Small and mid-size battery-pack makers weld nickel strip to cells by hand. Quality varies with the operator, and each pack takes too long. They need a single-sided CNC spot welder: an operator sets down a tray of cells, the machine welds one face, and the tray is turned over for the other.

The first customers use 18650 cells (18.5 x 65.2 mm), in pairs 20 mm apart, with pairs every 45 mm and rows every 23 mm. Strip runs along rows and columns. The machine works indoors in eight-hour shifts without pauses for cooling, and is sometimes moved over a level floor. Shop air at 5 bar is available. The customer's monitor has a VESA 100 mount.

The maker is a sheet-metal and machine-building shop. It builds 200 a year, can't pay for moulds or casting tools, and fits every machine by hand.

| Target | Value |
|---|---|
| Welding field | 500 x 400 mm |
| Vertical travel | 50 mm |
| Direction of the electrode pair | any, over 180 degrees |
| Cells per load | at least 220 |
| Nickel strip | 0.08 to 0.2 mm |
| Force per electrode | 10 to 49 N, adjustable |
| Load on the table | 30 kg |
| Travel speed | at least 500 mm/s |
| Repeatability | 0.05 mm |
| Supply | 220 V single phase, 2,000 W |
| Emergency stop | drive power off within 0.5 s |
| Loading height | 700 to 950 mm |
| Floor space, doors shut, with keyboard | 1,100 wide x 1,300 mm deep |
| Height | 2,100 mm |
| Mass | 320 kg |
| Works cost | 7,000 euros |

The designer's answer:

**What the welding asks**

1. *Loads.* The table carries 30 kg, the electrodes push back with 2 x 49 N, and the strip needs thousands of amperes. A short, low-resistance weld circuit matters as much as stiffness.

**Which part moves**

2. *The table moves front to rear; the head moves left to right on a fixed bridge.* A gantry carrying both axes over a fixed table would put a second moving loop in the weld leads. The circuit has about 3.2 milliohms, so 30 V drives 9,400 A. Another 0.5 m of 50 mm2 copper per pole adds 2 x 0.0175 x 0.5 / 50 = 0.35 milliohm and leaves 8,500 A.

3. *The 500 mm stroke lies across the machine.* The table is 438 mm deep and sweeps 838 mm; at 410 mm, the front 28 mm of the field would lie ahead of its edge. With 500 mm front to rear, table and travel would take about 1,038 mm. The depth limit, less 200 mm for the keyboard, leaves 62 mm for two 40 mm posts, panel and cables: too little. Across, the X module and motor measure 759 + 93 = 852 mm, between side windows 860 mm apart. That sets the 900 mm width.

4. *Cabinet below, hood above.* The deck at 738 mm puts the table top at 820 mm. The weld supply and chiller sit low, behind the front doors; the electrics face a screwed rear panel. The hood ends at 1,660 mm, leaving room for a beacon.

**Two axes from one set of parts**

5. *X and Y are built in-house.* Complete bought modules would strain the cost aim. Both axes share carriage, end plates and bearing block, so these run at 400 a year. The base is a 6063 extrusion, whose die is cheap beside a mould; rail seats, underside and ends are routed.

6. *Drive.* A 16 mm ball screw of 20 mm lead gives 600 mm/s at 1,800 rpm. Closed-loop steppers cost less than servos. At that speed they give 0.6 N m: 2π x 0.6 x 0.9 / 0.02 = 170 N. Screw, coupling and rotor resist like another 7 kg: 0.00007 x (2π / 0.02)² = 7. X moves about 11 kg, so a 5.5 m/s2 ramp takes 18 x 5.5 = 99 N. Y moves about 15 kg of table. With a 16 kg filled fixture, 38 x 5.5 = 209 N, so its ramp must ease toward top speed. With 30 kg it runs at 2.5 m/s2: 52 x 2.5 = 130 N, which leaves 40 N for friction.

7. *Ends of travel.* On X, sensors 33 mm inside each end hold the speed toward it to 200 mm/s. The limit trips 1 mm past the stroke, stopping at 5.5 m/s2 takes 3.6 mm, and the buffers stand at 7 mm. On Y, 30 kg at 2.5 m/s2 would take 64 mm to slow that far, and 8 mm to stop where 6 are left. So its sensors stand 70 mm inside and hold 150 mm/s: slowing takes (0.6² - 0.15²) / (2 x 2.5) = 0.068 m, and the stop 4.5 mm. An 80 mm flag keeps them dark to the buffers.

8. *A third rail carries the table's right side.* Without it, the table would overhang the Y module's nearer rail by 352 mm. Module and riser lie on two beds routed into the 9.53 mm deck in one set-up. The riser's screws have play, so its rail follows the module.

**Holding and turning the cells**

9. *Fixture.* Two identical phenolic-laminate plates on two walls hold 9 x 2 x 14 = 252 cells. Laminate insulates, and mills without a mould. Each cell has a 16 mm window; magnets keep the strip in place when a plate is turned over.

10. *Clamp.* An air cylinder presses the fixture with 200 N against a stop, with rubber on both faces. Shop air at 5 bar is enough: on a 25 mm bore it gives 0.5 x 491 = 245 N. At a friction coefficient of 0.5 the two faces hold 2 x 200 x 0.5 = 200 N; 30 kg asks 165 N even if a stop reaches 5.5 m/s2. It opens only 5 mm, too little for a finger.

**A head that turns with live copper on it**

11. *Z.* A 12 mm screw of 5 mm lead gives 2π x 0.5 x 0.9 / 0.005 = 565 N, against 118 N from both springs at full lift. The screw can run back, so the motor has a brake. The buffers stand 54 mm apart, as 50 would leave only 46 between the home and lower-limit sensors. A floor of 3 mm under the screw's bearings makes the room, and the screw stays short.

12. *Rotation.* A motor coupled straight to the spindle turns an acetal barrel in two 6810 bearings. A belt would add parts and play. Acetal keeps the poles apart.

13. *Force.* Each plunger has its own spring of 3.9 N/mm under a screwed knob. At 2.5 mm of lift, the 10 mm setting range gives 9.8 to 49 N. Knobs of 20 mm beside the spindle put the plungers 30 mm apart, so cranked copper holders bring the needles to 5.2 mm. A sensor above each holder permits the weld only after 2 mm of lift.

14. *Leads and water.* Each pole ends in two 25 mm2 braids of 10 mm, which need a 35 mm bend radius at 3.5 diameters. One braid with the same copper would be about 14 mm thick and need 49 mm. Hanging free of the side pane, the loop's tightest bend is estimated at 38 mm. With the head centred on the X carriage, the left pane would press the braids to an estimated 30 mm in the last 12 mm of travel, near 60 degrees. So the head sits 12 mm farther right, and the fixture's stop and clamp with it. In the X drag chain the leads roll at R75. Water runs through both holders in series, for continuous duty.

**Stopping safely**

15. The stop button makes the drivers brake under power at once. After 0.3 s, two contactors cut the mains to the 48 V supply, and the Z brake closes. Cutting power immediately would let X and Y coast.

**Making**

- Cabinet: sawn S235 tube and laser-cut DC01, welded and powder coated.
- Hood: 40 mm aluminium profile, sawn, drilled and anodised; acrylic panes cut by laser.
- Module bases: extruded, sawn, routed, then drilled in jigs.
- Deck and table plate: 6061, laser-cut, with routed seats and slots.
- Carriages, bearing housings, Z parts and drum: milled 6061. Bearing seats and outlines share a set-up where alignment matters.
- Barrel, knobs, tubes and plungers: turned; plungers hardened and ground.
- Holders: milled copper, slit to clamp the needles, nickel plated.
- Bought: motors, screws, guides, drag chains, cylinder, weld supply, chiller, controls, needles.

**Assembly and service**

1. Weld and coat the frame; fit castors, wired back plate, supply, chiller and doors.
2. Screw front posts and uprights to the deck on the bench; bolt the deck down through the sills.
3. Fit the Y module, riser and table. Run the table end to end, then tighten the support rail.
4. Fit rear posts, bridge, shelf, X chain and X module.
5. Fit the Z axis, then the bench-built head; lay cables and hoses.
6. Close the hood; test earth, stop circuit and water; home the axes; set needle force.

For service, supply and chiller are disconnected, unscrewed from below, lifted 10 mm and taken out at the front. Six screws and an earth lead hold the rear panel. Dressed needles feed out through their clamps.

**Check against the brief**

The model that follows doesn't yet have the guards named at the end; they must be in it before release.

- Field 500 x 400 mm: met by strokes of 500 and 400 mm; the table reaches to the front of the field. The braids' radius at the left end, with the head near 60 degrees, is to be measured: the estimated 38 mm is only 3 mm above the need, and below 35 mm the loop must be reshaped.
- Vertical travel 50 mm: met; of the 54 mm between the buffers, 54 - 3 - 1 = 50 mm lie between the home and lower-limit sensors. Nothing is left for the 0.2 mm of play each way in the sensors' holes, so they must be set by gauge.
- Direction over 180 degrees: met, ±90; motor torque against the braids' stiffness to be tested.
- Cells: met, 252 against 220.
- Time per pack: not shown; moves, welds and the weld supply's recharging at 600 W have to be added up.
- Strip: 9,400 A calculated; welds to be tested.
- Force: springs give 9.8 to 49 N. The needle stands 12.4 mm off its plunger, and bush friction takes a share; force at the tip to be tested.
- Table load 30 kg: the drive's thrust suffices with the 2.5 m/s2 ramp. Y slows this load in 68 of the last 70 mm, and stops it in 4.5 mm where 6 are left, at some cost in time. Both are to be tested.
- Speed: met, 600 mm/s against 500, apart from the slow zones at the ends.
- Repeatability: one encoder count is 20 / 4,000 = 0.005 mm; the bridge's twist under needle force is unknown. A screw 10 K warmer grows 0.0000115 x 500 x 10 = 0.06 mm over the stroke. Both must be worked out before release, and the beams stiffened or the growth corrected in the controller as needed. To be tested.
- Supply: met; 6.5 A x 220 V = 1,430 W of 2,000.
- Stop: relay delay 0.3 s; total with the contactors and the 48 V supply's discharge to be tested.
- Continuous shift: to be tested.
- Loading height: met, 820 mm, within 700 to 950.
- Floor space: met without the front window, about 995 x 1,155 mm of 1,100 x 1,300 with the keyboard as set. The window moves the keyboard and its arm outside: cabinet, 50 mm allowed for the window and the tray set square make 950 + 50 + 180 = 1,180 mm, to be checked once they are drawn; swinging its arm out takes more.
- Height: met, 1,896 mm of 2,100.
- Mass: estimated 260 kg, to be weighed. At the 320 kg limit, the four castors carry 80 kg each on average; they are rated 130 kg. Over a hollow, two diagonal ones could take 160 kg each, so the machine may only be rolled on a level floor.
- VESA 100: the plate's 100 x 100 mm holes for M4 match. The header's opening and depth suit a 21.5 inch open-frame monitor; the customer must be asked for the size of theirs.
- Cost: not costed; parts and hours must be priced against the 7,000 euros before release. Shared axis parts, steppers and mould-free processes serve it.

One hazard remains, and safe loading is missed: the front stays open for loading and has no guard, so the table or needles can crush a hand. A front window ahead of the table's reach must be added; it and the side windows must act on the safety relay and stay locked until the axes stand. How the front window opens, the locks and their wiring, and the keyboard arm's new place have to be worked out. A light curtain would need at least 2,000 x 0.6 / 2.5 = 480 mm ahead of the table, and the floor limit leaves 1,300 - 950 = 350 mm.

design.py (build123d, millimetres) builds the pieces and their assembly, and ends with product, the parts list, where each made piece names the folder of its shop programs. Its other words: bodies: what moves as one, the first standing still; joins: how the copies of a body hold; joints: a tree, each at 0 in the pose drawn; after: joints that move first; holds_by: the pair that keeps a setting, or hand, or load; stops: copies that meet at the end of a range; couples: gears, screws, belts and cables; springs: their two ends; cables: drawn only; order: each copy with the way it comes from, and how far; show: about six seconds of the product at work; carries: the load of its use; yearly: how many are made in a year; spec: the ratings, loads, sizes and flows of such a product; drives: what moves each axis; tools: tool points with their payload; unit: two parts of one bought reducer or screw. Part 1 of 6:

FILE: design.py
"""Single-sided CNC spot welder for cell packs: X 500, Y 400, Z 50, head turning 180 degrees."""

import math
from collections import defaultdict
from contextlib import contextmanager

from build123d import *


PX, PY, UP = Vector(1, 0, 0), Vector(0, 1, 0), Vector(0, 0, 1)
NX, NY, DOWN = -PX, -PY, -UP
SIDES = (-1, 1)
CUT = Mode.SUBTRACT

# Stock and threads
LIGHT_SKIN, SKIN, SHEET, THIN_PLATE, PLATE, BAR = 1.21, 1.52, 1.9, 3.04, 9.53, 12.7
PITCH = {3: 0.5, 4: 0.7, 5: 0.8, 6: 1, 8: 1.25, 16: 2}
CLEAR = {3: 3.4, 4: 4.5, 5: 5.5, 6: 6.6, 8: 9}
COUNTERBORE = {3: 6.5, 4: 8, 5: 10, 6: 11, 8: 13.5}
COUNTERSINK = {3: 6.8, 4: 9.1, 5: 11.3, 6: 13.5, 8: 18}
PILOT = 3.3  # for 4.2 tapping screws
CLINCH_HOLE, STUD = 5.4, 5  # for M4 self-clinching nuts and M5 earth studs
RIVET_NUT = {5: (7, 9), 8: (11, 14)}  # hole, and length as set
LEAD_IN, DOWEL, DOWEL_SEAT, DOWEL_IN, DOWEL_DEPTH = 0.5, 5, 4.97, 8, 11
DOWEL_SLIP = 5.03  # an oversize reamer, where a piece goes over two dowels with round holes
DOWEL_SLOT = (7, 5.05)  # takes the second dowel where the pair is drilled in a jig and stands far apart
ALLOWANCE = 0.5  # left on bar and profile, where guides lie, for the router to take
NIP = 0.3  # outer rings stand proud of their seats, so that the retainers clamp them

# Cabinet
WIDTH, DEPTH, DECK_Z, CASTOR_H = 900, 950, 738, 110
TUBE, TUBE_WALL, TUBE_R = 38.1, 2, 4
FRAME_Z0, FRAME_Z1 = CASTOR_H + PLATE, DECK_Z - PLATE
POST_X = 430
LEG_X, LEG_YS = POST_X, (SKIN + TUBE / 2, DEPTH - SKIN - TUBE / 2)
TUBE_ZS = (FRAME_Z0 + TUBE / 2, FRAME_Z1 - TUBE / 2)
LEG_L = FRAME_Z1 - FRAME_Z0
CROSS_L, SIDE_L, MULLION_L = 2 * LEG_X - TUBE, LEG_YS[1] - LEG_YS[0] - TUBE, LEG_L - 2 * TUBE
FRAME_MID_Y, FRAME_MID_Z = DEPTH / 2, (FRAME_Z0 + FRAME_Z1) / 2
SIDE_MULLION_Y = 575
TIE_YS = (320, 600)  # under the floor and under the deck
PANEL_SCREW_XS = (-280, 0, 280)
OPENING_X, OPENING_Z = (20, 410), (165, FRAME_Z1 - TUBE)
PAN_DEPTH, SIDE_PAN_DEPTH = 20, 12
WELD_GAP = 0.6  # side panels lie against the front and the bottom of their bays; tack welds bridge the other two edges
FRONT_BAY = (LEG_YS[0] + TUBE / 2, SIDE_MULLION_Y - TUBE / 2)
REAR_BAY = (SIDE_MULLION_Y + TUBE / 2, LEG_YS[1] - TUBE / 2)
DOOR_GAP, DOOR_H, DOOR_SPACER, DOOR_WASHER = 3, 519, 10, 2
DOOR_W = OPENING_X[1] - OPENING_X[0] - 2 * DOOR_GAP
DOOR_Z0 = FRAME_Z0 + TUBE + DOOR_SPACER
PIVOT_IN, PIN_D, PIN_SEAT, PIN_L = 10, 6, 5.97, 55  # concealed pivots
STRIKE_ANGLE, DOOR_EARTH_IN = (15, 16, 36), 12
PIVOT_X, DOOR_SWING = OPENING_X[1] - DOOR_GAP - PIVOT_IN, 104.8
PULL_X, PULL_W, PULL_H, PULL_RIM = 64, 43, 112, 4
MAGNET_Y, MAGNET_PITCH = 28, 44
CASTOR_PLATE = (235, 130)
CASTOR_X, CASTOR_Y, CASTOR_HOLES, WHEEL_D, TRAIL = 250, 66, (44, 70), 75, 30
FOOT_X, FOOT_Y, FOOT_Z, FOOT_STUD, WELD_NUT_H = 388, 66, 42, 120, 13
FLOOR_X, FLOOR_Y, FLOOR_Z = 422, 447, FRAME_Z0 + TUBE + SKIN
FAN, FAN_T, FAN_HOLES = 120, 38, 105
MAT, MAT_DEPTH = 2, 615

# Inside the cabinet: weld supply and chiller face the doors, the electrics the rear panel
SUPPLY_SIZE, SUPPLY_AT = (220, 530, 340), (215, 315)
CHILLER_SIZE, CHILLER_AT = (270, 490, 380), (-215, 295)
UNIT_FOOT_IN, OUTLET_Y, OUTLET_H, WELD_POST_X, WATER_PORT_X = (40, 105), 200, 24, 30, 15
DRAIN, DRAIN_PITCH, DRAIN_ROWS = (120, 6), 30, 9
GLAND_AT, AIR_INLET_AT, JOYSTICK_AT = (-370, 780), (370, 780), (12, 180)
EARTH_AT, DECK_EARTH_AT, REAR_EARTH_AT = (-250, 760), (-250, 720), (-370, 650)
BACK_W, BACK_Y, BACK_TOP, BACK_FOOT = 660, TIE_YS[1] + TUBE / 2 + SHEET, 724, 26
DRIVER_XS, TOP_ROW_Z, DRIVER_PITCH = (-285, -225, -165, -105), 612, 112
CONTROLLER_X, CONTROLLER_PITCH = 30, 190
BOARD_X, BOARD, BOARD_HOLES, BOARD_T, STANDOFF = 195, (110, 80), (100, 70), 1.6, 10
CHANNEL_XS, TERMINAL_Y, SUPPLY_TERMINAL = [14 * k - 30 for k in range(6)], 34, (-49, -4)
DIN_X, DIN_Z, DIN_L, DIN_H = 35, 365, 550, 7.5
DIN_SCREW_XS = (-265, 0, 265)
FILTER_X, FILTER_PITCH = -285, 100
VALVE_X, VALVE_PITCH = 286, 100
DUCT, DUCT_L, DUCT_WALL, DUCT_SLOT, SLOT_PITCH, DUCT_ZS = 60, 630, 1.5, 10, 15, (250, 490)
SLOT_XS = range(-300, 301, SLOT_PITCH)

# Hood, of 40 series profile with 8 mm slots
PROFILE, SLOT, LIP, SLOT_DEPTH, CORE = 40, 8.2, 3, 11, 6.8
HOOD_TOP, POST_YS, UPRIGHT_Y = 1660, (120, 930), 625
INNER_X = POST_X - PROFILE / 2
SILL_Z, MID_RAIL_Z, HEADER_RAIL_Z, TOP_RAIL_Z = DECK_Z + PROFILE / 2, 1080, 1280, HOOD_TOP - PROFILE / 2
POST_L, UPRIGHT_L = HOOD_TOP - DECK_Z, HOOD_TOP - PROFILE - DECK_Z
FRONT_GAP = (POST_YS[0] + PROFILE / 2, UPRIGHT_Y - PROFILE)
REAR_GAP = (UPRIGHT_Y + PROFILE, POST_YS[1] - PROFILE / 2)
UPRIGHT_YS = (UPRIGHT_Y - PROFILE / 2, UPRIGHT_Y + PROFILE / 2)
SILL_BOLT_YS, SILL_BOLT_XS, SILL_GRIP = (170, 550, 700, 875), (-200, 200), 18
SASH_W, SASH_T, SASH_GROOVE, SASH_GAP = 30, 20, 7, 3
TALL_SASH_Z, SHORT_SASH_Z = (SILL_Z + PROFILE / 2, TOP_RAIL_Z - PROFILE / 2), (MID_RAIL_Z + PROFILE / 2, TOP_RAIL_Z - PROFILE / 2)
TALL_HINGES, SHORT_HINGES = 346, 185
HINGE_REACH, HINGE_T, HINGE_H, SASH_SWING = 19, 5, 50, 110
HANDLE_PITCH, HANDLE_DROP, STRIKE_Z = 70, 30, 1595
PANE, FIXED_PANE, PANE_PLAY = 4, 6, 1
PANE_GRIP = SLOT_DEPTH - PANE_PLAY
SCREEN, SCREEN_Z, HEADER_Y = (478, 274), 1466, 101
HEADER_Z, HEADER_H, HEADER_DEPTH = (HEADER_RAIL_Z + TOP_RAIL_Z) / 2, TOP_RAIL_Z - HEADER_RAIL_Z - PROFILE, 32
HEADER_SCREW_XS = (-330, 330)
BUTTON_XS, BUTTON_ZS, BUTTON_HOLE, USB_Z, USB_PITCH = (294, 354), (1477, 1417, 1357), 22.3, 1544, 29
VESA, MONITOR_PLATE_W = 100, 140
BOX_Y, BOX_Z, BOX_SCREW_XS = (106, 300), HEADER_RAIL_Z - PROFILE / 2, (-340, 0, 340)
PC_AT, PC_HOLES = (-200, 222), (160, 90)
ROOF_T, ROOF_IN, ROOF_SCREW_XS, ROOF_TIE_XS = 2.28, 8, (-250, 250), (-200, 200)
BEACON_AT, BEACON_PCD, BEACON_H, BEACON_HOLE = (340, 200), 48, 234, 16
LAMP_Z, LAMP_L = 1205, 96
ARM_Z, ARM_SCREW_ZS, ARM_PIVOT, ARM_END = 1015, (950, 968), (365, 120), (249, 2)
TRAY, TRAY_T, TRAY_Z, TRAY_LIP, TRAY_TURN, TRAY_TILT, TRAY_MOUNT, TRAY_HOLES = (460, 180), 3.42, 1105, 16, -20, 4, (-30, 32), 60

# NEMA 23 motors and size 15 guides
MOTOR, MOTOR_L, MOTOR_HOLES, MOTOR_PILOT, MOTOR_FLANGE, SHAFT_D, SHAFT_L = 56.4, 93, 47.14, 38.1, 5, 8, 21
COUPLING_D, COUPLING_L, COUPLING_GAP = 30, 35, 8
RAIL, RAIL_PITCH, RAIL_SEAT = 15, 60, 9.7
BLOCK_W, BLOCK_L, BLOCK_H, BLOCK_HOLES = 34, 61.4, 28, 26
BLOCK_GRIP = 7.5  # under the head of an M4 x 12, which then stops 0.5 short in the block's 5 mm thread

# Linear modules: x along the stroke from the idle end, y across, z up from the seat
X_STROKE, Y_STROKE, LEAD = 500, 400, 20  # a fixture 500 long lies along X
LIMIT_PAST, OVERTRAVEL = 1, 7  # past each end of the stroke: the limit sensor trips, and the buffers are met
SLOW_IN = 33  # from this far inside each end, a sensor holds the speed toward it to 200 mm/s
Y_SLOW_IN, Y_FLAG_W = 70, 80  # a loaded table brakes gently: Y is held to 150 mm/s, and its flag keeps the sensor dark to the buffers
MODULE_W, MODULE_H, BASE_FLOOR, BASE_WALL = 135, 68, 10, 36
END_T, END_H, MOTOR_PLATE_T, BUFFER = 15, 58, 22, 10
SCREW_Z, RAIL_Y, BASE_SCREW_Y = 29, 38, 52
PAD_Z, PAD_Y, SHOULDER_Y, SHOULDER_Z = 11, 46, RAIL_Y - RAIL / 2, 14  # each rail lies on a milled pad, against a milled shoulder
CARRIAGE_X, CARRIAGE_T, WING, WING_HOLES, BLOCK_X = (-64, 74), 13, 12, (104, 123), 32
WING_SHIFT = 12  # the wings' screws lie this far toward the motor, so that the head's braids clear the left pane
CARRIAGE_Z, NUT_BLOCK_Z = PAD_Z + BLOCK_H, 11
NUT_FACE, NUT_D, NUT_PCD, NUT_FLANGE = 63, 28, 38, 10  # SFU1620 nut
BEARING_BLOCK_T, BEARING_BLOCK_W, BEARING_SCREW_Y, BEARING_DOWEL_Y, RETAINER_HOLES, COUPLING_ROOM = 22, 104, 34, 42, 28, 28
IDLE_SEAT, IDLE_FLOAT = 26.02, 1  # 26 G7: the 6000 bearing slides in it as the screw warms
END_PORTS = [(s * 62, z) for s in SIDES for z in (6, 30)]
END_DOWELS = [(s * RAIL_Y, PAD_Z / 2) for s in SIDES]
END_BUFFERS = [(s * 60, 46) for s in SIDES]
DRIVE_BUFFERS = [(s * 45, 46) for s in SIDES]
COVER_W, COVER_T, COVER_SCREW_Y, COVER_SCREW_IN = 107, 3, 20, (7.5, 17)
SENSOR_Z, SENSOR_PITCH, FLAG_Z, FLAG_W, FLAG_PITCH, FLAG_T = 16, 19, 60, 30, 20, 0.91
CARRIAGE_HOME = END_T + BUFFER + OVERTRAVEL - CARRIAGE_X[0]
Y_MODULE_AT, Y_POSE, Y_BASE_DOWELS = (-150, 100), 39, [(40, 0), (540, 0)]
BED_Z, BED_PLAY = DECK_Z - ALLOWANCE, 10  # the Y module and the riser lie on beds routed into the deck in one set-up
X_MODULE_X, X_MODULE_Z, X_POSE = -424, 1048, 212
BEAM_ZS = [X_MODULE_Z + s * BASE_SCREW_Y for s in SIDES]

# Table, clamp and fixture
TABLE_X, TABLE_Y, TABLE_Z, TABLE_TOP_T = (-365, 240), (44, 482), BED_Z + MODULE_H, 5  # reaches to the front of the field
TABLE_TOP = TABLE_Z + PLATE + TABLE_TOP_T
Y_CARRIAGE_Y = Y_MODULE_AT[1] + CARRIAGE_HOME + Y_POSE
RISER_X, RISER_Y, RISER, SUPPORT_RAIL_L = 146, 422, (38.1, 680, 19.05), 660
RISER_SEAT = 17
SPACER_Y, SPACER_L, SPACER_BLOCKS, SPACER_SCREW_YS = 260, 240, 85, (275, 305)
SPACER_T = MODULE_H - RISER_SEAT - BLOCK_H
FIXTURE_AT, FIXTURE, FIXTURE_H, FIXTURE_T, FIXTURE_STEP = (-114, 278), (444, 360), 79, 16, (12, 6)
LOCK_X, LOCK_Y, LOCK_HEAD, LOCK_L, SOCKET_D, SOCKET_L = 215, 138, 9, 18, 8, 14
GUIDE_D, GUIDE_L, GUIDE_TAPER, GLUE_PLAY = 6, 30, 7, 0.1  # the pins are on full size before the pockets reach the cells
PAIRS, PAIR_PITCH, CELL_PITCH, ROWS, ROW_PITCH, WINDOW_D = 9, 45, 20, 14, 23, 16
POCKET_D, POCKET_DEPTH = 18.65, 9.4  # a 47/64 drill: takes an 18650 cell of 18.5 x 65.2 with a 0.2 strip on each end
POCKET_LEAD_IN = 2  # gathers a leaning cell
GROOVE, STRIP_MAGNET, STRIP_MAGNET_Y = 9.5, (4, 2), 4 * ROW_PITCH  # for 8 mm nickel strip, plain or ladder, along every column and row
FIXTURE_HALF, WALL_H, FACING = FIXTURE[0] / 2, FIXTURE_H - 2 * FIXTURE_T, 2
FIXTURE_BACK = FIXTURE_AT[1] + FIXTURE[1] / 2
STOP_H, LEFT_STOP_L, REAR_STOP_L = 76.2, 258, 550
LEFT_STOP_AT = (FIXTURE_AT[0] - FIXTURE_HALF - FACING - BAR / 2, FIXTURE_BACK - LEFT_STOP_L / 2)
REAR_STOP_AT = (LEFT_STOP_AT[0] - BAR / 2 + REAR_STOP_L / 2, FIXTURE_BACK + BAR / 2)
LEFT_STOP_HOLES, REAR_STOP_HOLES = (-100, 0, 100), (-240, -80, 80, 240)
TOP_SCREWS = [(-310, 125), (55, 125), (55, 420)]
CLAMP_Y, PUSHER, PUSHER_X, PUSHER_LIFT = 297, (150, 76.2), FIXTURE_AT[0] + FIXTURE_HALF + FACING, 2
CLAMP_GAP = 5  # half the cylinder's stroke: it bears on the fixture, and opens too little for a finger
CLAMP_PLATE_X, CLAMP_PLATE_W, CLAMP_PLATE_T = (132, 268), 106, BAR
CLAMP_SCREWS = [(x, CLAMP_Y + s * 44) for x in (160, 195, 230) for s in SIDES]
CYLINDER, ROD_PLATE, ROD_Z = (48, 56, 36), 8, 18
CYLINDER_X = PUSHER_X + BAR + ROD_PLATE + CLAMP_GAP
CYLINDER_HOLES, CYLINDER_GRIP = [(40, s * 22) for s in SIDES], 33
# For a fixture 500 long the clamp plate comes off, and the cylinder is screwed to the table itself
LONG_CLAMP_SCREWS = [(CYLINDER_X + 500 - 2 * FIXTURE_HALF + x, CLAMP_Y + y) for x, y in CYLINDER_HOLES]
AIR_PORTS = [(11, 0), (35, 0)]
Y_CHAIN_X, Y_CHAIN, Y_LOOP_Y, Y_CHAIN_ENDS = 286, (34, 18), 268, (575, 395)
Y_CHAIN_R = (TABLE_Z + PLATE - DECK_Z - MAT) / 2
X_CHAIN_Y, X_CHAIN, X_CHAIN_R, X_LOOP_X, X_CHAIN_END = 672, (94, 34), 75, 82, -215
# Lanes from the chain's middle; hoses and thin cables lie in two tiers
LEAD_D, LEAD_LANES, WATER_LANE, MOTOR_LANE, ENCODER_LANE, SMALL_LANE, TIER = 10, (-33, -22, -11, 0), 10.5, 18, 27, 34, 4.5
DIVIDERS, COMB_T = (6.5, 23), 8  # they part the weld leads, the motor cables and the signals
CHAIN_SCREWS = (8, 20)  # from each end
SHELF_Z, SHELF_Y, SHELF_SCREW_XS = BEAM_ZS[1] + PROFILE / 2, (586, 830), (-290, 0, 330)
JUNCTION_AT, JUNCTION_PITCH = (-355, 680), 90
SHELF_HOLE, SHELF_HOLE_SIZE, HEADER_HOLE = (-290, 693), (60, 134), (340, 1580)
TROUGH_X, TROUGH_Z, TROUGH_W, TROUGH_LIP, TROUGH_SCREW_XS = (-245, 305), 1032, 96, 25, (-200, 260)
HEAD_WAY, HEADER_WAY, AIR_WAY, Y_MOTOR_WAY, Y_SENSOR_WAY, LAMP_WAY = (360, X_CHAIN_Y), (365, 752), (Y_CHAIN_X, 650), (-215, 843), (-45, 650), (-396, 152)
DECK_HOLES = {HEAD_WAY: 90, **dict.fromkeys((HEADER_WAY, AIR_WAY, Y_MOTOR_WAY, Y_SENSOR_WAY), 44), LAMP_WAY: 12}

# Head: x and y from the axis of rotation, z above the floor
HEAD_X, HEAD_Y = X_MODULE_X + CARRIAGE_HOME + X_POSE + WING_SHIFT, 405
HEAD_W, HEAD_PLATE, RIB = 120, 12, 4
Z_RANGE, Z_LEAD, R_RANGE = (-39, 15), 5, (-90, 90)  # between the buffers; 50 of the 54 lie between the sensors
Z_BASE_Y = FRONT_GAP[1] - MODULE_H - HEAD_PLATE - HEAD_Y
Z_BASE_Z = (978, SHELF_Z + SHEET + 2 * X_CHAIN_R + X_CHAIN[1] + 1)  # base, rails and slide end above the circle that lugs and hoses sweep
SLIDE_Y, SLIDE_Z, SLIDE_NECK = Z_BASE_Y - RIB - BLOCK_H - HEAD_PLATE, (992, 1215), (34, 1189)
KEY_WAY_Z = 1127  # a key reaches the Z base's upper screws through the slide
Z_RAIL_Z, Z_RAIL_L, Z_BLOCK_ZS, Z_SCREW_Y = 1115, 200, (1090, 1164), Z_BASE_Y - 16
Z_NUT_Z, Z_NUT_H, Z_NUT_D, Z_NUT_PCD, Z_NUT_SCREW, Z_NUT_DOWEL = 1181, 30, 24, 32, (16, 8), (24.5, 24)  # SFS1205 nut
Z_BEARING_Z, Z_BEARING_H = Z_NUT_Z + Z_NUT_H + NUT_FLANGE + Z_RANGE[1] + BUFFER, 17
Z_BEARING_SCREW_X, Z_RETAINER_X, Z_TOP_SCREW_X, Z_DOWEL_X = 22, 16, 46, 32
Z_STOP_H, Z_STOP_SCREW_X = 20, 10
Z_STOP_Z = Z_NUT_Z + Z_RANGE[0] - BUFFER - Z_STOP_H
Z_FLAG_Z, Z_SENSOR_Y = 1058, Z_BASE_Y + HEAD_PLATE / 2
Z_SENSOR_ZS = (Z_FLAG_Z - FLAG_W / 2 + Z_RANGE[0] + 1, Z_FLAG_Z + FLAG_W / 2 + Z_RANGE[1] - 3)  # lower limit, and home
SENSOR_BOX, SENSOR_BOX_Z, SENSOR_BOX_PITCH = (70, 24, 30), 1180, 44
CHAIN_END_X = 10  # the X chain's moving bracket
TERMINAL_X, TERMINAL_T, TERMINAL_H, TERMINAL_SCREWS = (32, 76), 26, 40, [(38, KEY_WAY_Z + v) for v in (-11, 11)]
LEAD_X, BRAID_D, BRAID_PITCH, BRAID_X, CLIP_Y, CLIP_REACH, CLIP_TAB, CLIP = 68, 10, 11, 48, 34, 18, 2, (16, 31)
# The lines of each loop: diameter, outward in the loop, and rearward. Two braids of 25 mm2 share a pole, and bend more easily than one of 50
BRAIDS, LOOP_HOSE, LOOP_SENSOR_LEAD = [(BRAID_D, 0, s * BRAID_PITCH / 2) for s in SIDES], (6, 0, -14), (3, -3.5, -11)
DRUM_D, DRUM_Z, DRUM_H, DRUM_LIP = 80, 995, 65, 4
EAR_X, EAR_T, EAR_ZS, DRUM_PCD, DRUM_DOWEL_Z = 52.5, 10, (1022, 1053), 72.5, 1030
BARREL_D, DRUM_BORE, DRUM_BEARING = 50, 65, 7  # 6810 bearings
BARREL_H, BARREL_CAP_T, CAP_D = DRUM_H - DRUM_LIP, 5, 54
VANE_T, VANE_REACH, VANE_ANGLES = 3, 44, (90, 190)  # it darkens the sensor on all one side of zero, so that homing knows its way
R_STOP_D, R_STOP_H, R_STOP_PAST = 7, 5, 8.5  # the vane meets a sleeved screw 3 degrees past each end of the range
R_SENSOR_Y, R_SENSOR_SUNK = 50.5, 6
R_SENSOR_POCKET = ((-15, 15), (35.5, SLIDE_Y))
SHELF_PLATE_Z, SHELF_PLATE_SCREW_X, SHELF_PLATE_DOWEL_X = 1166, 8, 17
SPINDLE_D, SPINDLE_SEAT, SPINDLE_Z = 7.94, 7.9, (1030, 1150)
PLUNGER_X, PLUNGER_D, PLUNGER_Z, PLUNGER_LIFT = 15, 6, 959, 5
BUSH_D, BUSH_SEAT, BUSH_L, BUSH_TOP = 10, 9.92, 15, 1025.5
TUBE_Z, SPRING_TUBE_D, SPRING_TUBE_H, TUBE_THREAD_L = DRUM_Z + BARREL_H + BARREL_CAP_T + VANE_T, 17, 44, 22
KNOB_D, KNOB_Z, KNOB_H, KNOB_FLOOR, LOCK_RING_H = 20, 1096, 22, 2.5, 4
KNOB_RANGE = (-4, 6)  # 49 to 10 N, with the needle pushed in by 2.5
SPRING_D, SPRING_WIRE, SPRING_COILS, SPRING_Z, SPRING_PRELOAD = 9, 1.2, 11, 1080, 6
SPRING_L = KNOB_Z + KNOB_H - KNOB_FLOOR - SPRING_Z
HOLDER_Z, HOLDER_H, HOLDER_T, HOLDER_X, NOSE_H = 957, 16, 16, (3, 29), 18
WATER_X, LUG_X, LUG_T, LUG_L, LUG_WASHER_T, PINCH = 7.5, 24, 3, 25, 1.5, (7, -12.5)
FITTING_L, ELBOW_Y, ELBOW_L = 14, 6, 16
NEEDLE_X, NEEDLE_D, NEEDLE_Z, NEEDLE_L, JAW_H = 2.6, 1.7, 925, 30, 11  # a dressed needle is fed out through the jaw, by 8 in all
FIN_T, FIN_H, FIRING_LIFT, FORCE_SENSOR_SCREWS = 2, 8, 2, [(18, s * 11) for s in SIDES]  # a fin on each holder darkens a sensor at the firing lift


def grid(a, b, at=(0, 0)):
    """The four corners of a rectangle a x b."""
    return [(at[0] + i * a / 2, at[1] + j * b / 2) for i in SIDES for j in SIDES]


def circle_of(pcd, angles):
    return [(pcd / 2 * math.cos(math.radians(a)), pcd / 2 * math.sin(math.radians(a))) for a in angles]


def on_x(x, points):
    return [(x, a, b) for a, b in points]


def on_y(y, points):
    return [(a, y, b) for a, b in points]


def on_z(z, points):
    return [(a, b, z) for a, b in points]


def both(half):
    return (-half, half)


def span(pair):
    return pair[1] - pair[0]


def middle(pair):
    return (pair[0] + pair[1]) / 2


def bearing_block_x(stroke):
    return CARRIAGE_HOME + stroke + OVERTRAVEL + CARRIAGE_X[1] + BUFFER


def base_end(stroke):
    return bearing_block_x(stroke) + BEARING_BLOCK_T + COUPLING_ROOM


def module_length(stroke):
    return base_end(stroke) + MOTOR_PLATE_T


def module_rail_length(stroke):
    return stroke + 150


def rail_holes(length):
    count = int((length - RAIL) // RAIL_PITCH)
    return [(k - count / 2) * RAIL_PITCH for k in range(count + 1)]


def rail_screws(stroke):
    return [(CARRIAGE_HOME + stroke / 2 + x, s * RAIL_Y) for x in rail_holes(module_rail_length(stroke)) for s in SIDES]


def base_screws(stroke):
    return [(x, s * BASE_SCREW_Y) for x in (60, base_end(stroke) - 300, base_end(stroke) - 90) for s in SIDES]


def under_bearing_block(stroke, y):
    return [(bearing_block_x(stroke) + BEARING_BLOCK_T / 2, v) for v in both(y)]


def sensor_xs(stroke):
    """Limit, slow-down (which also homes), slow-down, limit; the flag's leading edge trips them."""
    flag, slow = (Y_FLAG_W, Y_SLOW_IN) if stroke == Y_STROKE else (FLAG_W, SLOW_IN)
    low, high = CARRIAGE_HOME - flag / 2, CARRIAGE_HOME + stroke + flag / 2
    return (low - LIMIT_PAST, low + slow, high - slow, high + LIMIT_PAST)


def cover_screws(stroke):
    return [(x, s * COVER_SCREW_Y) for x in (COVER_SCREW_IN[0], module_length(stroke) - COVER_SCREW_IN[1]) for s in SIDES]


# Hole patterns that two pieces share
CARRIAGE_BLOCKS = grid(2 * BLOCK_X, 2 * RAIL_Y)
CARRIAGE_BLOCK_SCREWS = [p for at in CARRIAGE_BLOCKS for p in grid(BLOCK_HOLES, BLOCK_HOLES, at)]
CARRIAGE_DOWELS = [(0, v) for v in both(WING_HOLES[1] / 2)]
DRUM_DOWELS = [(v, DRUM_DOWEL_Z) for v in both(12)]
NUT_SCREWS = circle_of(NUT_PCD, (45, 135, 225, 315))
Z_NUT_SCREWS = circle_of(Z_NUT_PCD, (30, 150, 210, 330))
DRUM_SCREWS = circle_of(DRUM_PCD, (45, 135, 225, 315))
R_STOPS = circle_of(DRUM_PCD, (VANE_ANGLES[0] + R_RANGE[0] - R_STOP_PAST, VANE_ANGLES[1] + R_RANGE[1] + R_STOP_PAST))
BEACON_SCREWS = circle_of(BEACON_PCD, (90, 210, 330))
Z_BLOCKS = [(s * RAIL_Y, z) for s in SIDES for z in Z_BLOCK_ZS]
Z_BLOCK_SCREWS = [p for at in Z_BLOCKS for p in grid(BLOCK_HOLES, BLOCK_HOLES, at)]
Z_RAIL_SCREWS = [(s * RAIL_Y, Z_RAIL_Z + z) for s in SIDES for z in rail_holes(Z_RAIL_L)]
Z_BEARING_DOWELS = [(v, Z_BEARING_Z + Z_BEARING_H / 2) for v in both(Z_DOWEL_X)]
Z_NUT_DOWELS = [(v, Z_NUT_Z + Z_NUT_DOWEL[1]) for v in both(Z_NUT_DOWEL[0])]
SHELF_PLATE_DOWELS = [(v, SHELF_PLATE_Z + HEAD_PLATE / 2) for v in both(SHELF_PLATE_DOWEL_X)]
SLIDE_DOWELS = DRUM_DOWELS + Z_NUT_DOWELS + SHELF_PLATE_DOWELS
SENSOR_BOX_SCREWS = [(v, SENSOR_BOX_Z) for v in both(SENSOR_BOX_PITCH / 2)]
Z_BASE_SCREWS, Z_BASE_DOWELS = grid(*WING_HOLES, (0, X_MODULE_Z)), [(-WING_SHIFT, X_MODULE_Z + s * WING_HOLES[1] / 2) for s in SIDES]
TABLE_SCREWS = grid(*WING_HOLES[::-1], (Y_MODULE_AT[0], Y_CARRIAGE_Y + WING_SHIFT))
TABLE_DOWELS = [(Y_MODULE_AT[0] + s * WING_HOLES[1] / 2, Y_CARRIAGE_Y) for s in SIDES]
SPACER_BLOCK_SCREWS = [p for s in SIDES for p in grid(BLOCK_HOLES, BLOCK_HOLES, (0, s * SPACER_BLOCKS))]
SPACER_SCREWS = [(RISER_X, y) for y in SPACER_SCREW_YS]
SUPPORT_SCREWS = [(RISER_X, RISER_Y + y) for y in rail_holes(SUPPORT_RAIL_L)]
DECK_DOWELS = [(Y_MODULE_AT[0], Y_MODULE_AT[1] + u) for u, _ in Y_BASE_DOWELS]
BEDS = [([Y_MODULE_AT[0] + v for v in both(MODULE_W / 2 + 1)], (Y_MODULE_AT[1] - BED_PLAY, Y_MODULE_AT[1] + module_length(Y_STROKE) + BED_PLAY)),
        ([RISER_X + v for v in both(RISER[0] / 2 + 1)], [RISER_Y + v for v in both(RISER[1] / 2 + BED_PLAY)])]
STOP_SCREWS = [(LEFT_STOP_AT[0], LEFT_STOP_AT[1] + y) for y in LEFT_STOP_HOLES] + [(REAR_STOP_AT[0] + x, REAR_STOP_AT[1]) for x in REAR_STOP_HOLES]
Y_CHAIN_SCREWS = [[(Y_CHAIN_X, end - d) for d in CHAIN_SCREWS] for end in Y_CHAIN_ENDS]
X_CHAIN_SCREWS = [[(end + d, X_CHAIN_Y) for d in CHAIN_SCREWS] for end in (X_CHAIN_END, HEAD_X + CHAIN_END_X)]
X_CHAIN_LINES = ([(LEAD_D, y, 0) for y in LEAD_LANES] + [(d, y, v) for d, y in ((6, WATER_LANE), (7, MOTOR_LANE), (5, ENCODER_LANE)) for v in both(TIER)]
                 + [(4, SMALL_LANE, TIER), (6, SMALL_LANE, -TIER)])  # diameter, lane, and tier outward from the bend
POST_BOLT_YS = (POST_YS[0], *UPRIGHT_YS)
SILL_BOLTS = [(s * POST_X, y) for s in SIDES for y in SILL_BOLT_YS] + [(x, POST_YS[1]) for x in SILL_BOLT_XS]
CELLS = [((p - (PAIRS - 1) / 2) * PAIR_PITCH + s * CELL_PITCH / 2, (r - (ROWS - 1) / 2) * ROW_PITCH) for r in range(ROWS) for p in range(PAIRS) for s in SIDES]
COLUMN_XS, ROW_YS = sorted({x for x, _ in CELLS}), sorted({y for _, y in CELLS})
GROOVES = [((x, ROW_YS[0]), (x, ROW_YS[-1])) for x in COLUMN_XS] + [((COLUMN_XS[0], y), (COLUMN_XS[-1], y)) for y in ROW_YS]
STRIP_MAGNETS = [(x, y) for y in both(STRIP_MAGNET_Y) for x in COLUMN_XS]
LOCKS, GUIDES = grid(2 * LOCK_X, 2 * LOCK_Y), [(v, 0) for v in both(LOCK_X)]
PUSHER_SCREWS = [(v, z + ROD_Z) for z in (CLAMP_PLATE_T, 0) for v in both(9)]  # with and without the clamp plate
FEET = [(s * FOOT_X, y) for y in (FOOT_Y, DEPTH - FOOT_Y) for s in SIDES]
SHELF_NUTS = X_CHAIN_SCREWS[0] + [(JUNCTION_AT[0], JUNCTION_AT[1] + v) for v in both(JUNCTION_PITCH / 2)]
ROOF_SCREWS = [(x, y) for x in ROOF_SCREW_XS for y in POST_YS] + [(s * POST_X, middle(POST_YS)) for s in SIDES]
PLATE_CASTOR = (CASTOR_X - WIDTH / 2 + CASTOR_PLATE[0], CASTOR_Y - SKIN)
PLATE_FOOT = (FOOT_X - WIDTH / 2 + CASTOR_PLATE[0], FOOT_Y - SKIN)
BACK_HOLES = ([(x, TOP_ROW_Z + s * DRIVER_PITCH / 2) for x in DRIVER_XS for s in SIDES] + [(CONTROLLER_X + s * CONTROLLER_PITCH / 2, TOP_ROW_Z) for s in SIDES]
              + [(FILTER_X, DIN_Z + s * FILTER_PITCH / 2) for s in SIDES] + [(VALVE_X, TOP_ROW_Z + s * VALVE_PITCH / 2) for s in SIDES])
DIN_SCREWS = [(DIN_X + x, DIN_Z) for x in DIN_SCREW_XS]


def unit_feet(size, at=(0, 0)):
    return grid(size[0] - 2 * UNIT_FOOT_IN[0], size[1] - 2 * UNIT_FOOT_IN[1], at)


# Features, for use inside a BuildPart


def block(x, y, z, mode=Mode.ADD):
    with Locations((min(x), min(y), min(z))):
        Box(abs(span(x)), abs(span(y)), abs(span(z)), align=Align.MIN, mode=mode)


def rods(d, points, way, length, mode=Mode.ADD):
    with Locations(*[Plane(p, z_dir=way) for p in points]):
        Cylinder(d / 2, length, align=(Align.CENTER, Align.CENTER, Align.MIN), mode=mode)


def holes(d, points, way, depth):
    rods(d, points, way, depth, CUT)


def sinks(d, small, points, way):
    """A 90 degree cone from d at the face down to small."""
    with Locations(*[Plane(p, z_dir=way) for p in points]):
        Cone(d / 2, small / 2, (d - small) / 2, align=(Align.CENTER, Align.CENTER, Align.MIN), mode=CUT)


def tapped(size, points, way, depth):
    """Blind threads, with the tap drill three pitches deeper."""
    holes(size, points, way, depth)
    holes(size - PITCH[size], points, way, depth + 3 * PITCH[size])


def counterbored(size, points, way, through, depth):
    holes(CLEAR[size], points, way, through)
    holes(COUNTERBORE[size], points, way, depth)


def countersunk(size, points, way, through):
    holes(CLEAR[size], points, way, through)
    sinks(COUNTERSINK[size], CLEAR[size], points, way)


def seats(d, points, way, depth):
    """Bores that fit, with a lead-in."""
    holes(d, points, way, depth)
    sinks(d + 2 * LEAD_IN, d, points, way)


def dowel_pair(points, depth):
    """Up from z = 0: a bore for the first dowel, and for the second a slot along x, each with a lead-in."""
    seats(DOWEL, [(*points[0], 0)], UP, depth)
    with BuildSketch() as slot:
        with Locations(points[1]):
            SlotOverall(*DOWEL_SLOT)
    extrude(slot.sketch, depth, mode=CUT)
    extrude(offset(slot.sketch, LEAD_IN, mode=Mode.PRIVATE), LEAD_IN, taper=45, mode=CUT)


def outline(points, plane=Plane.XY, radii=None):
    """A polygon; radii maps the numbers of corners to their radius."""
    with BuildSketch(plane) as sketch:
        Polygon(*points, align=None)
        for k, radius in (radii or {}).items():
            fillet(sketch.vertices().sort_by_distance((*points[k], 0))[0], radius)
    return sketch.sketch


def prism(sketch, way, length, mode=Mode.ADD):
    extrude(sketch, length, dir=way, mode=mode)


def slab(x, y, z, radius, mode=Mode.ADD):
    """A block with round upright corners."""
    with BuildSketch(Plane.XY.offset(z[0])) as sketch:
        with Locations((middle(x), middle(y))):
            RectangleRounded(span(x), span(y), radius)
    extrude(sketch.sketch, span(z), mode=mode)


def turned(points, mode=Mode.ADD):
    """Revolves (diameter, z) points about Z."""
    revolve(outline([(d / 2, z) for d, z in points], Plane.XZ), Axis.Z, mode=mode)


def mirrored_half(points):
    return points + [(-a, b) for a, b in reversed(points) if a]


def folded(path, t, plane):
    """The section of a sheet whose middle follows a square path, bent at an inner radius of one thickness."""
    ways = [(Vector(*b) - Vector(*a)).normalized() for a, b in zip(path, path[1:])]
    lefts = [UP.cross(w) * t / 2 for w in ways]
    shifts = [lefts[0], *(a + b for a, b in zip(lefts, lefts[1:])), lefts[-1]]
    points = [(p[0] + s.X, p[1] + s.Y) for p, s in zip(path, shifts)] + [(p[0] - s.X, p[1] - s.Y) for p, s in zip(path, shifts)][::-1]
    radii = {}
    for k, (a, b) in enumerate(zip(ways, ways[1:]), 1):
        radii[k], radii[len(points) - 1 - k] = (t, 2 * t) if a.cross(b).Z > 0 else (2 * t, t)
    return outline(points, plane, radii)


def pan(w, h, depth, t=SKIN):
    """A sheet on z = 0 with all four edges folded up."""
    for plane, across, along in ((Plane.XZ, w, h), (Plane.YZ, h, w)):
        half = (across - t) / 2
        extrude(folded([(-half, depth), (-half, t / 2), (half, t / 2), (half, depth)], t, plane), along / 2 - 2 * t, both=True)


def tube(length):
    with BuildSketch() as section:
        RectangleRounded(TUBE, TUBE, TUBE_R)
        RectangleRounded(TUBE - 2 * TUBE_WALL, TUBE - 2 * TUBE_WALL, TUBE_R - TUBE_WALL, mode=CUT)
    extrude(section.sketch, length / 2, both=True)


def rivet_nut_holes(size, points, way):
    """Through one wall, sunk for a flush head."""
    seats(RIVET_NUT[size][0], points, way, TUBE_WALL)


def profile_section(cells=1):
    half = PROFILE / 2
    slot = mirrored_half([(SLOT / 2, half + 1), (SLOT / 2, half - LIP), (10, half - LIP), (10, 13), (7.25, half - SLOT_DEPTH)])
    centres = [(k - (cells - 1) / 2) * PROFILE for k in range(cells)]
    with BuildSketch() as section:
        RectangleRounded(PROFILE, cells * PROFILE, 2)
        with Locations(*[Location((0, y), a) for y in centres for a in (90, 270)], Location((0, centres[-1]), 0), Location((0, centres[0]), 180)):
            Polygon(*slot[::-1], align=None, mode=CUT)
        with Locations(*[(0, y) for y in centres]):
            Circle(CORE / 2, mode=CUT)
        with Locations(*grid(30, cells * PROFILE - 10)):
            Rectangle(5.6, 5.6, mode=CUT)
        if cells == 2:
            Rectangle(PROFILE - 4.4, 15.6, mode=CUT)
    return section.sketch


def profile(length, cells=1, taps=(1, 1)):
    """A length of profile up from z = 0, its cores tapped M8 at the ends named."""
    extrude(profile_section(cells), length)
    cores = [(0, (k - (cells - 1) / 2) * PROFILE) for k in range(cells)]
    for wanted, z, way in zip(taps, (0, length), (UP, DOWN)):
        if wanted:
            holes(8, on_z(z, cores), way, 22)


def bolt_ways(points, way):
    """Cross holes for M8 bolts whose heads go down to the floor of the slot."""
    holes(CLEAR[8], points, way, PROFILE)
    holes(COUNTERBORE[8], points, way, LIP + 1)


def sill(length, bolts, taps):
    """Bolted down from its side toward +y, the heads sunk under the floor of the slot."""
    profile(length, taps=taps)
    counterbored(8, [(0, PROFILE / 2, z) for z in bolts], NY, PROFILE, PROFILE - SILL_GRIP)


def sash_section():
    """Door profile: the pane's groove toward +x, a channel for screw heads toward -x."""
    with BuildSketch() as section:
        RectangleRounded(SASH_W, SASH_T, 1.5)
        with Locations((SASH_W / 2, 0)):
            Rectangle(2 * SASH_GROOVE, PANE + 0.4, mode=CUT)
        with Locations((-SASH_W / 2, 0)):
            Rectangle(12, 10, mode=CUT)
        Circle((5 - PITCH[5]) / 2, mode=CUT)
        with Locations(*[(9, s * 6.2) for s in SIDES]):
            Rectangle(8, 4, mode=CUT)
    return section.sketch


def stile(opening, threads):
    length = span(opening) - 2 * SASH_GAP
    extrude(sash_section(), length / 2, both=True)
    holes(CLEAR[5], [(-SASH_W / 2, 0, s * (length - SASH_W) / 2) for s in SIDES], PX, SASH_W)
    holes(5, [(0, -SASH_T / 2, z) for z in threads], PY, SASH_T)


def sash_rail(gap):
    length = span(gap) - 2 * SASH_GAP - 2 * SASH_W
    extrude(sash_section(), length / 2, both=True)
    holes(5, [(0, 0, -length / 2)], UP, 15)
    holes(5, [(0, 0, length / 2)], DOWN, 15)


def sash_pane_size(gap, opening):
    return [span(v) - 2 * (SASH_GAP + SASH_W - SASH_GROOVE + PANE_PLAY) for v in (gap, opening)]


# Cabinet


def make_leg():
    with BuildPart() as leg:
        tube(LEG_L)
    return leg.part


def make_front_tube():
    with BuildPart() as rail:
        tube(CROSS_L)
        holes(PIN_SEAT, [(-TUBE / 2, PIVOT_IN - LEG_YS[0], s * PIVOT_X) for s in SIDES], PX, TUBE)
    return rail.part


def make_cross_tube():
    with BuildPart() as rail:
        tube(CROSS_L)
        rivet_nut_holes(5, [(0, TUBE / 2, x) for x in PANEL_SCREW_XS], NY)
        rivet_nut_holes(8, [(-TUBE / 2, POST_YS[1] - LEG_YS[1], x) for x in SILL_BOLT_XS], PX)
    return rail.part


def make_lower_side_tube():
    with BuildPart() as rail:
        tube(SIDE_L)
    return rail.part


def make_upper_side_tube():
    with BuildPart() as rail:
        tube(SIDE_L)
        rivet_nut_holes(8, [(0, -TUBE / 2, y - FRAME_MID_Y) for y in SILL_BOLT_YS], PY)
    return rail.part


def make_mullion():
    with BuildPart() as mullion:
        tube(MULLION_L)
        holes(PILOT, [(-TUBE / 2, MAGNET_Y - LEG_YS[0], s * MAGNET_PITCH / 2) for s in SIDES], PX, TUBE)
    return mullion.part


def make_castor_plate():
    edge = WIDTH / 2 - CASTOR_PLATE[0]
    with BuildPart() as plate:
        block((0, CASTOR_PLATE[0]), (0, CASTOR_PLATE[1]), both(PLATE / 2))
        holes(6, on_z(PLATE / 2, grid(*CASTOR_HOLES, PLATE_CASTOR)), DOWN, PLATE)
        holes(17.5, [(*PLATE_FOOT, PLATE / 2)], DOWN, PLATE)
        holes(8, [(PIVOT_X - edge, PIVOT_IN - SKIN, PLATE / 2)], DOWN, PLATE)  # the door pin goes in here
    return plate.part


def make_fascia():
    notch = WIDTH / 2 - CASTOR_PLATE[0]
    with BuildPart() as fascia:
        prism(outline(mirrored_half([(notch - 3, FRAME_Z0), (notch, CASTOR_H), (WIDTH / 2, CASTOR_H), (WIDTH / 2, DECK_Z)])), UP, SKIN)
        for s in SIDES:
            slab(sorted(s * x for x in OPENING_X), OPENING_Z, (0, SKIN), 1, CUT)
    return fascia.part


def make_floor():
    leg_x, leg_y, room = CROSS_L / 2 - 1, SIDE_L / 2 - 1, TUBE / 2 + 1
    mid = lambda points: [(x, y - FRAME_MID_Y) for x, y in points]
    with BuildPart() as floor:
        block(both(FLOOR_X), both(FLOOR_Y), (0, SKIN))
        for s in SIDES:
            for end in SIDES:
                block((s * leg_x, s * FLOOR_X), (end * leg_y, end * FLOOR_Y), (0, SKIN), CUT)
            block((s * leg_x, s * FLOOR_X), [SIDE_MULLION_Y - FRAME_MID_Y + v for v in both(room)], (0, SKIN), CUT)
        block(both(room), (-leg_y, -FLOOR_Y), (0, SKIN), CUT)
        holes(CLEAR[6], on_z(0, mid(unit_feet(SUPPLY_SIZE, SUPPLY_AT) + unit_feet(CHILLER_SIZE, CHILLER_AT))), UP, SKIN)
        holes(PILOT, on_z(0, mid([(x, BACK_Y + BACK_FOOT / 2) for x in PANEL_SCREW_XS])), UP, SKIN)
        holes(20.5, on_z(0, mid([GLAND_AT, AIR_INLET_AT, *FEET])), UP, SKIN)
        holes(STUD, on_z(0, mid([EARTH_AT])), UP, SKIN)
        with BuildSketch():  # air comes in under the chiller, and what is spilt runs out
            with Locations(mid([CHILLER_AT])[0]):
                with GridLocations(0, DRAIN_PITCH, 1, DRAIN_ROWS):
                    SlotOverall(*DRAIN)
        extrude(amount=SKIN, mode=CUT)
    return floor.part


def make_side_panel():
    with BuildPart() as panel:
        pan(span(FRONT_BAY) - WELD_GAP, MULLION_L - WELD_GAP, SIDE_PAN_DEPTH)
    return panel.part


def make_fan_panel():
    with BuildPart() as panel:
        pan(span(REAR_BAY) - WELD_GAP, MULLION_L - WELD_GAP, SIDE_PAN_DEPTH)
        holes(FAN - 6, [(0, 0, 0)], UP, SKIN)
        holes(CLEAR[4], on_z(0, grid(FAN_HOLES, FAN_HOLES)), UP, SKIN)
    return panel.part


def make_rear_panel():
    with BuildPart() as panel:
        slab(both(WIDTH / 2 - 5), both(LEG_L / 2 - 5), (0, LIGHT_SKIN), 3)
        holes(CLEAR[5], [(x, z - FRAME_MID_Z, 0) for x in PANEL_SCREW_XS for z in TUBE_ZS], UP, LIGHT_SKIN)
        holes(STUD, [(REAR_EARTH_AT[0], FRAME_MID_Z - REAR_EARTH_AT[1], 0)], UP, LIGHT_SKIN)
        with BuildSketch():
            with Locations((0, -60)):
                with GridLocations(120, 24, 5, 9):
                    SlotOverall(100, 6)
        extrude(amount=LIGHT_SKIN, mode=CUT)
    return panel.part


def make_cabinet_door():
    with BuildPart() as door:
        pan(DOOR_W, DOOR_H, PAN_DEPTH)
        holes(PIN_D + 0.3, [(DOOR_W / 2 - PIVOT_IN, -DOOR_H / 2, PIVOT_IN)], PY, DOOR_H)
        holes(STUD, [(DOOR_W / 2, 0, DOOR_EARTH_IN)], NX, SKIN)
        slab([PULL_X - middle(OPENING_X) + v for v in both(PULL_W / 2 - PULL_RIM)], both(PULL_H / 2 - PULL_RIM), (0, SKIN), 1, CUT)
    return door.part


def make_strike_angle():
    """Spot welded inside a door's flange at x = 0; the magnet meets its face at z = 0."""
    deep, wide, high = STRIKE_ANGLE
    with BuildPart() as angle:
        extrude(folded([(SKIN / 2, -deep), (SKIN / 2, -SKIN / 2), (wide, -SKIN / 2)], SKIN, Plane.XZ), high / 2, both=True)
    return angle.part

def y_module_points(points):
    return [(Y_MODULE_AT[0] - v, Y_MODULE_AT[1] + u) for u, v in points]


def make_deck():
    with BuildPart() as deck:
        block(both(WIDTH / 2), (SKIN, DEPTH), (-PLATE, 0))
        for x, y in BEDS:
            slab(x, y, (-ALLOWANCE, 0), BED_PLAY, CUT)
        seats(DOWEL_SEAT, on_z(-ALLOWANCE, DECK_DOWELS), DOWN, PLATE)
        holes(CLEAR[8], on_z(0, SILL_BOLTS), DOWN, PLATE)
        countersunk(8, [(s * POST_X, y, -PLATE) for s in SIDES for y in POST_BOLT_YS], UP, PLATE)
        holes(5, on_z(0, y_module_points(base_screws(Y_STROKE)) + [DECK_EARTH_AT]), DOWN, PLATE)
        holes(4, on_z(0, SUPPORT_SCREWS + Y_CHAIN_SCREWS[0]), DOWN, PLATE)
        for at, d in DECK_HOLES.items():
            holes(d, [(*at, 0)], DOWN, PLATE)
    return deck.part


def make_mat():
    with BuildPart() as mat:
        block(both(WIDTH / 2), (0, MAT_DEPTH), (0, MAT))
        for s in SIDES:
            block((s * (INNER_X - 0.5), s * WIDTH / 2), (POST_YS[0] - PROFILE / 2 - 0.5, MAT_DEPTH), (0, MAT), CUT)
        block([Y_MODULE_AT[0] + v for v in both(MODULE_W / 2 + 0.5)], (Y_MODULE_AT[1] - 0.5, MAT_DEPTH), (0, MAT), CUT)
        block([RISER_X + v for v in both(RISER[0] / 2 + 0.5)], (RISER_Y - RISER[1] / 2 - 0.5, MAT_DEPTH), (0, MAT), CUT)
        holes(5, on_z(0, Y_CHAIN_SCREWS[0]), UP, MAT)
        holes(DECK_HOLES[LAMP_WAY] + 9, [(*LAMP_WAY, 0)], UP, MAT)
    return mat.part


def make_back_plate():
    """The face that carries the electrics lies on y = 0."""
    with BuildPart() as plate:
        section = folded([(BACK_FOOT, FLOOR_Z + SHEET / 2), (-SHEET / 2, FLOOR_Z + SHEET / 2), (-SHEET / 2, BACK_TOP)], SHEET, Plane.YZ)
        extrude(section, BACK_W / 2, both=True)
        holes(5, [(x, BACK_FOOT / 2, FLOOR_Z) for x in PANEL_SCREW_XS], UP, SHEET)
        holes(CLEAR[5], [(x, 0, TUBE_ZS[1]) for x in PANEL_SCREW_XS], NY, SHEET)
        holes(CLINCH_HOLE, on_y(0, BACK_HOLES + DIN_SCREWS), NY, SHEET)
        holes(4.2, on_y(0, grid(*BOARD_HOLES, (BOARD_X, TOP_ROW_Z))), NY, SHEET)
    return plate.part


def make_output_board():
    with BuildPart() as board:
        block(both(BOARD[0] / 2), both(BOARD[1] / 2), (0, BOARD_T))
        holes(3.2, on_z(0, grid(*BOARD_HOLES)), UP, BOARD_T)
    return board.part


# Hood


def make_front_post():
    with BuildPart() as post:
        profile(POST_L, taps=(1, 0))
        bolt_ways([(PROFILE / 2, 0, z - DECK_Z) for z in (HEADER_RAIL_Z, TOP_RAIL_Z)], NX)
        holes(6, [(0, -PROFILE / 2, TOP_RAIL_Z - DECK_Z)], PY, PROFILE)  # for the key
    return post.part


def make_rear_post():
    with BuildPart() as post:
        profile(POST_L, taps=(0, 0))
        bolt_ways([(PROFILE / 2, 0, z - DECK_Z) for z in (SILL_Z, TOP_RAIL_Z)], NX)
        holes(6, [(0, -PROFILE / 2, z - DECK_Z) for z in (MID_RAIL_Z, TOP_RAIL_Z)], PY, PROFILE)  # for the key
    return post.part


def upright(side):
    profile(UPRIGHT_L, cells=2)
    bolt_ways([(side * PROFILE / 2, -PROFILE / 2, z - DECK_Z) for z in BEAM_ZS], NX * side)
    holes(6, [(0, -PROFILE, MID_RAIL_Z - DECK_Z)], PY, 2 * PROFILE)  # for the key


def make_right_upright():
    with BuildPart() as post:
        upright(1)
    return post.part


def make_left_upright():
    with BuildPart() as post:
        upright(-1)
    return post.part


def make_cross_rail():
    with BuildPart() as rail:
        profile(2 * INNER_X)
    return rail.part


def make_top_side_rail():
    with BuildPart() as rail:
        profile(REAR_GAP[1] - FRONT_GAP[0])
        bolt_ways([(0, -PROFILE / 2, y - FRONT_GAP[0]) for y in UPRIGHT_YS], PY)
    return rail.part


def make_front_sill():
    with BuildPart() as rail:
        sill(span(FRONT_GAP), [y - FRONT_GAP[0] for y in SILL_BOLT_YS[:2]], taps=(0, 0))
    return rail.part


def make_short_sill():
    with BuildPart() as rail:
        sill(span(REAR_GAP), [y - REAR_GAP[0] for y in SILL_BOLT_YS[2:]], taps=(0, 0))
    return rail.part


def make_rear_sill():
    with BuildPart() as rail:
        sill(2 * INNER_X, [x + INNER_X for x in SILL_BOLT_XS], taps=(1, 1))
    return rail.part


def make_short_rail():
    with BuildPart() as rail:
        profile(span(REAR_GAP))
    return rail.part


def make_tall_hinge_stile():
    with BuildPart() as part:
        stile(TALL_SASH_Z, both(TALL_HINGES))
    return part.part


def make_tall_pull_stile():
    with BuildPart() as part:
        stile(TALL_SASH_Z, both(HANDLE_PITCH / 2))
    return part.part


def make_short_hinge_stile():
    with BuildPart() as part:
        stile(SHORT_SASH_Z, both(SHORT_HINGES))
    return part.part


def make_short_handle_stile():
    with BuildPart() as part:
        stile(SHORT_SASH_Z, [z - HANDLE_DROP for z in both(HANDLE_PITCH / 2)])
    return part.part


def make_long_sash_rail():
    with BuildPart() as part:
        sash_rail(FRONT_GAP)
    return part.part


def make_short_sash_rail():
    with BuildPart() as part:
        sash_rail(REAR_GAP)
    return part.part


def make_tall_pane():
    with BuildPart() as pane:
        Box(*sash_pane_size(FRONT_GAP, TALL_SASH_Z), PANE)
    return pane.part


def make_short_pane():
    with BuildPart() as pane:
        Box(*sash_pane_size(REAR_GAP, SHORT_SASH_Z), PANE)
    return pane.part


def make_low_pane():
    with BuildPart() as pane:
        Box(span(REAR_GAP) + 2 * PANE_GRIP, MID_RAIL_Z - SILL_Z - PROFILE + 2 * PANE_GRIP, FIXED_PANE)
        for x, y in grid(span(REAR_GAP), MID_RAIL_Z - SILL_Z - PROFILE):  # the corners clear the rails' screws
            block((x - math.copysign(0.5, x), 2 * x), (y, 2 * y), both(FIXED_PANE), CUT)
    return pane.part


def make_header_panel():
    high = lambda z: z - HEADER_Z
    with BuildPart() as panel:
        pan(2 * INNER_X - 3, HEADER_H, HEADER_DEPTH)
        slab(both(SCREEN[0] / 2), [-high(SCREEN_Z) + v for v in both(SCREEN[1] / 2)], (0, SKIN), 1, CUT)
        holes(BUTTON_HOLE, [(x, -high(z), 0) for x in BUTTON_XS for z in BUTTON_ZS], UP, SKIN)
        for x in BUTTON_XS:
            slab((x - 7.5, x + 7.5), [-high(USB_Z) + v for v in both(4.5)], (0, SKIN), 1, CUT)
            holes(CLEAR[3], [(x + v, -high(USB_Z), 0) for v in both(USB_PITCH / 2)], UP, SKIN)
        holes(6, [(x, -HEADER_H / 2, POST_YS[0] - HEADER_Y) for x in HEADER_SCREW_XS], PY, HEADER_H)
    return panel.part


def make_monitor_plate():
    with BuildPart() as plate:
        slab(both(MONITOR_PLATE_W / 2), both(HEADER_H / 2 + 34), (0, SHEET), 5)
        holes(CLEAR[5], on_z(0, grid(VESA, TOP_RAIL_Z - HEADER_RAIL_Z)), UP, SHEET)
        holes(CLEAR[4], on_z(0, grid(VESA, VESA, (0, SCREEN_Z - HEADER_Z))), UP, SHEET)  # VESA 100
    return plate.part


def make_header_box():
    back, top = BOX_Y[1] - SKIN / 2, HOOD_TOP - BOX_Z - SKIN / 2
    with BuildPart() as box:
        extrude(folded([(BOX_Y[0], -SKIN / 2), (back, -SKIN / 2), (back, top), (back - 24, top)], SKIN, Plane.YZ), INNER_X - 8, both=True)
        holes(6, [(x, POST_YS[0], 0) for x in BOX_SCREW_XS], DOWN, SKIN)
        holes(CLEAR[4], on_z(0, grid(*PC_HOLES, PC_AT)), DOWN, SKIN)
        holes(PILOT, [(x, BOX_Y[1] - 14, top + SKIN) for x in ROOF_TIE_XS], DOWN, 2 * SKIN)
        holes(DECK_HOLES[HEADER_WAY], [(HEADER_HOLE[0], BOX_Y[1], HEADER_HOLE[1] - BOX_Z)], NY, SKIN)
    return box.part


def make_roof():
    x, y = WIDTH / 2 - ROOF_IN, (POST_YS[0] - PROFILE / 2 + ROOF_IN, DEPTH - ROOF_IN)
    with BuildPart() as roof:
        block(both(x), y, (0, ROOF_T))
        for s in SIDES:
            block((s * (INNER_X - 1), s * x), (y[0], FRONT_GAP[0] + 1), (0, ROOF_T), CUT)
            block((s * (INNER_X - 1), s * x), (REAR_GAP[1] - 1, y[1]), (0, ROOF_T), CUT)
        holes(6, on_z(0, ROOF_SCREWS), UP, ROOF_T)
        holes(5, [(v, BOX_Y[1] - 14, 0) for v in ROOF_TIE_XS], UP, ROOF_T)
        holes(PILOT, [(BEACON_AT[0] + a, BEACON_AT[1] + b, 0) for a, b in BEACON_SCREWS], UP, ROOF_T)
        holes(BEACON_HOLE, [(*BEACON_AT, 0)], UP, ROOF_T)
    return roof.part


def make_shelf():
    with BuildPart() as shelf:
        extrude(folded([(SHELF_Y[0], SHEET / 2), (SHELF_Y[1], SHEET / 2), (SHELF_Y[1], -22)], SHEET, Plane.YZ), INNER_X - 1, both=True)
        holes(6, [(x, UPRIGHT_YS[0], 0) for x in SHELF_SCREW_XS], UP, SHEET)
        holes(CLINCH_HOLE, on_z(0, SHELF_NUTS), UP, SHEET)
        slab(*[[c + v for v in both(size / 2)] for c, size in zip(SHELF_HOLE, SHELF_HOLE_SIZE)], (0, SHEET), 8, CUT)
        holes(DECK_HOLES[HEADER_WAY], [(*HEADER_WAY, 0)], UP, SHEET)
    return shelf.part
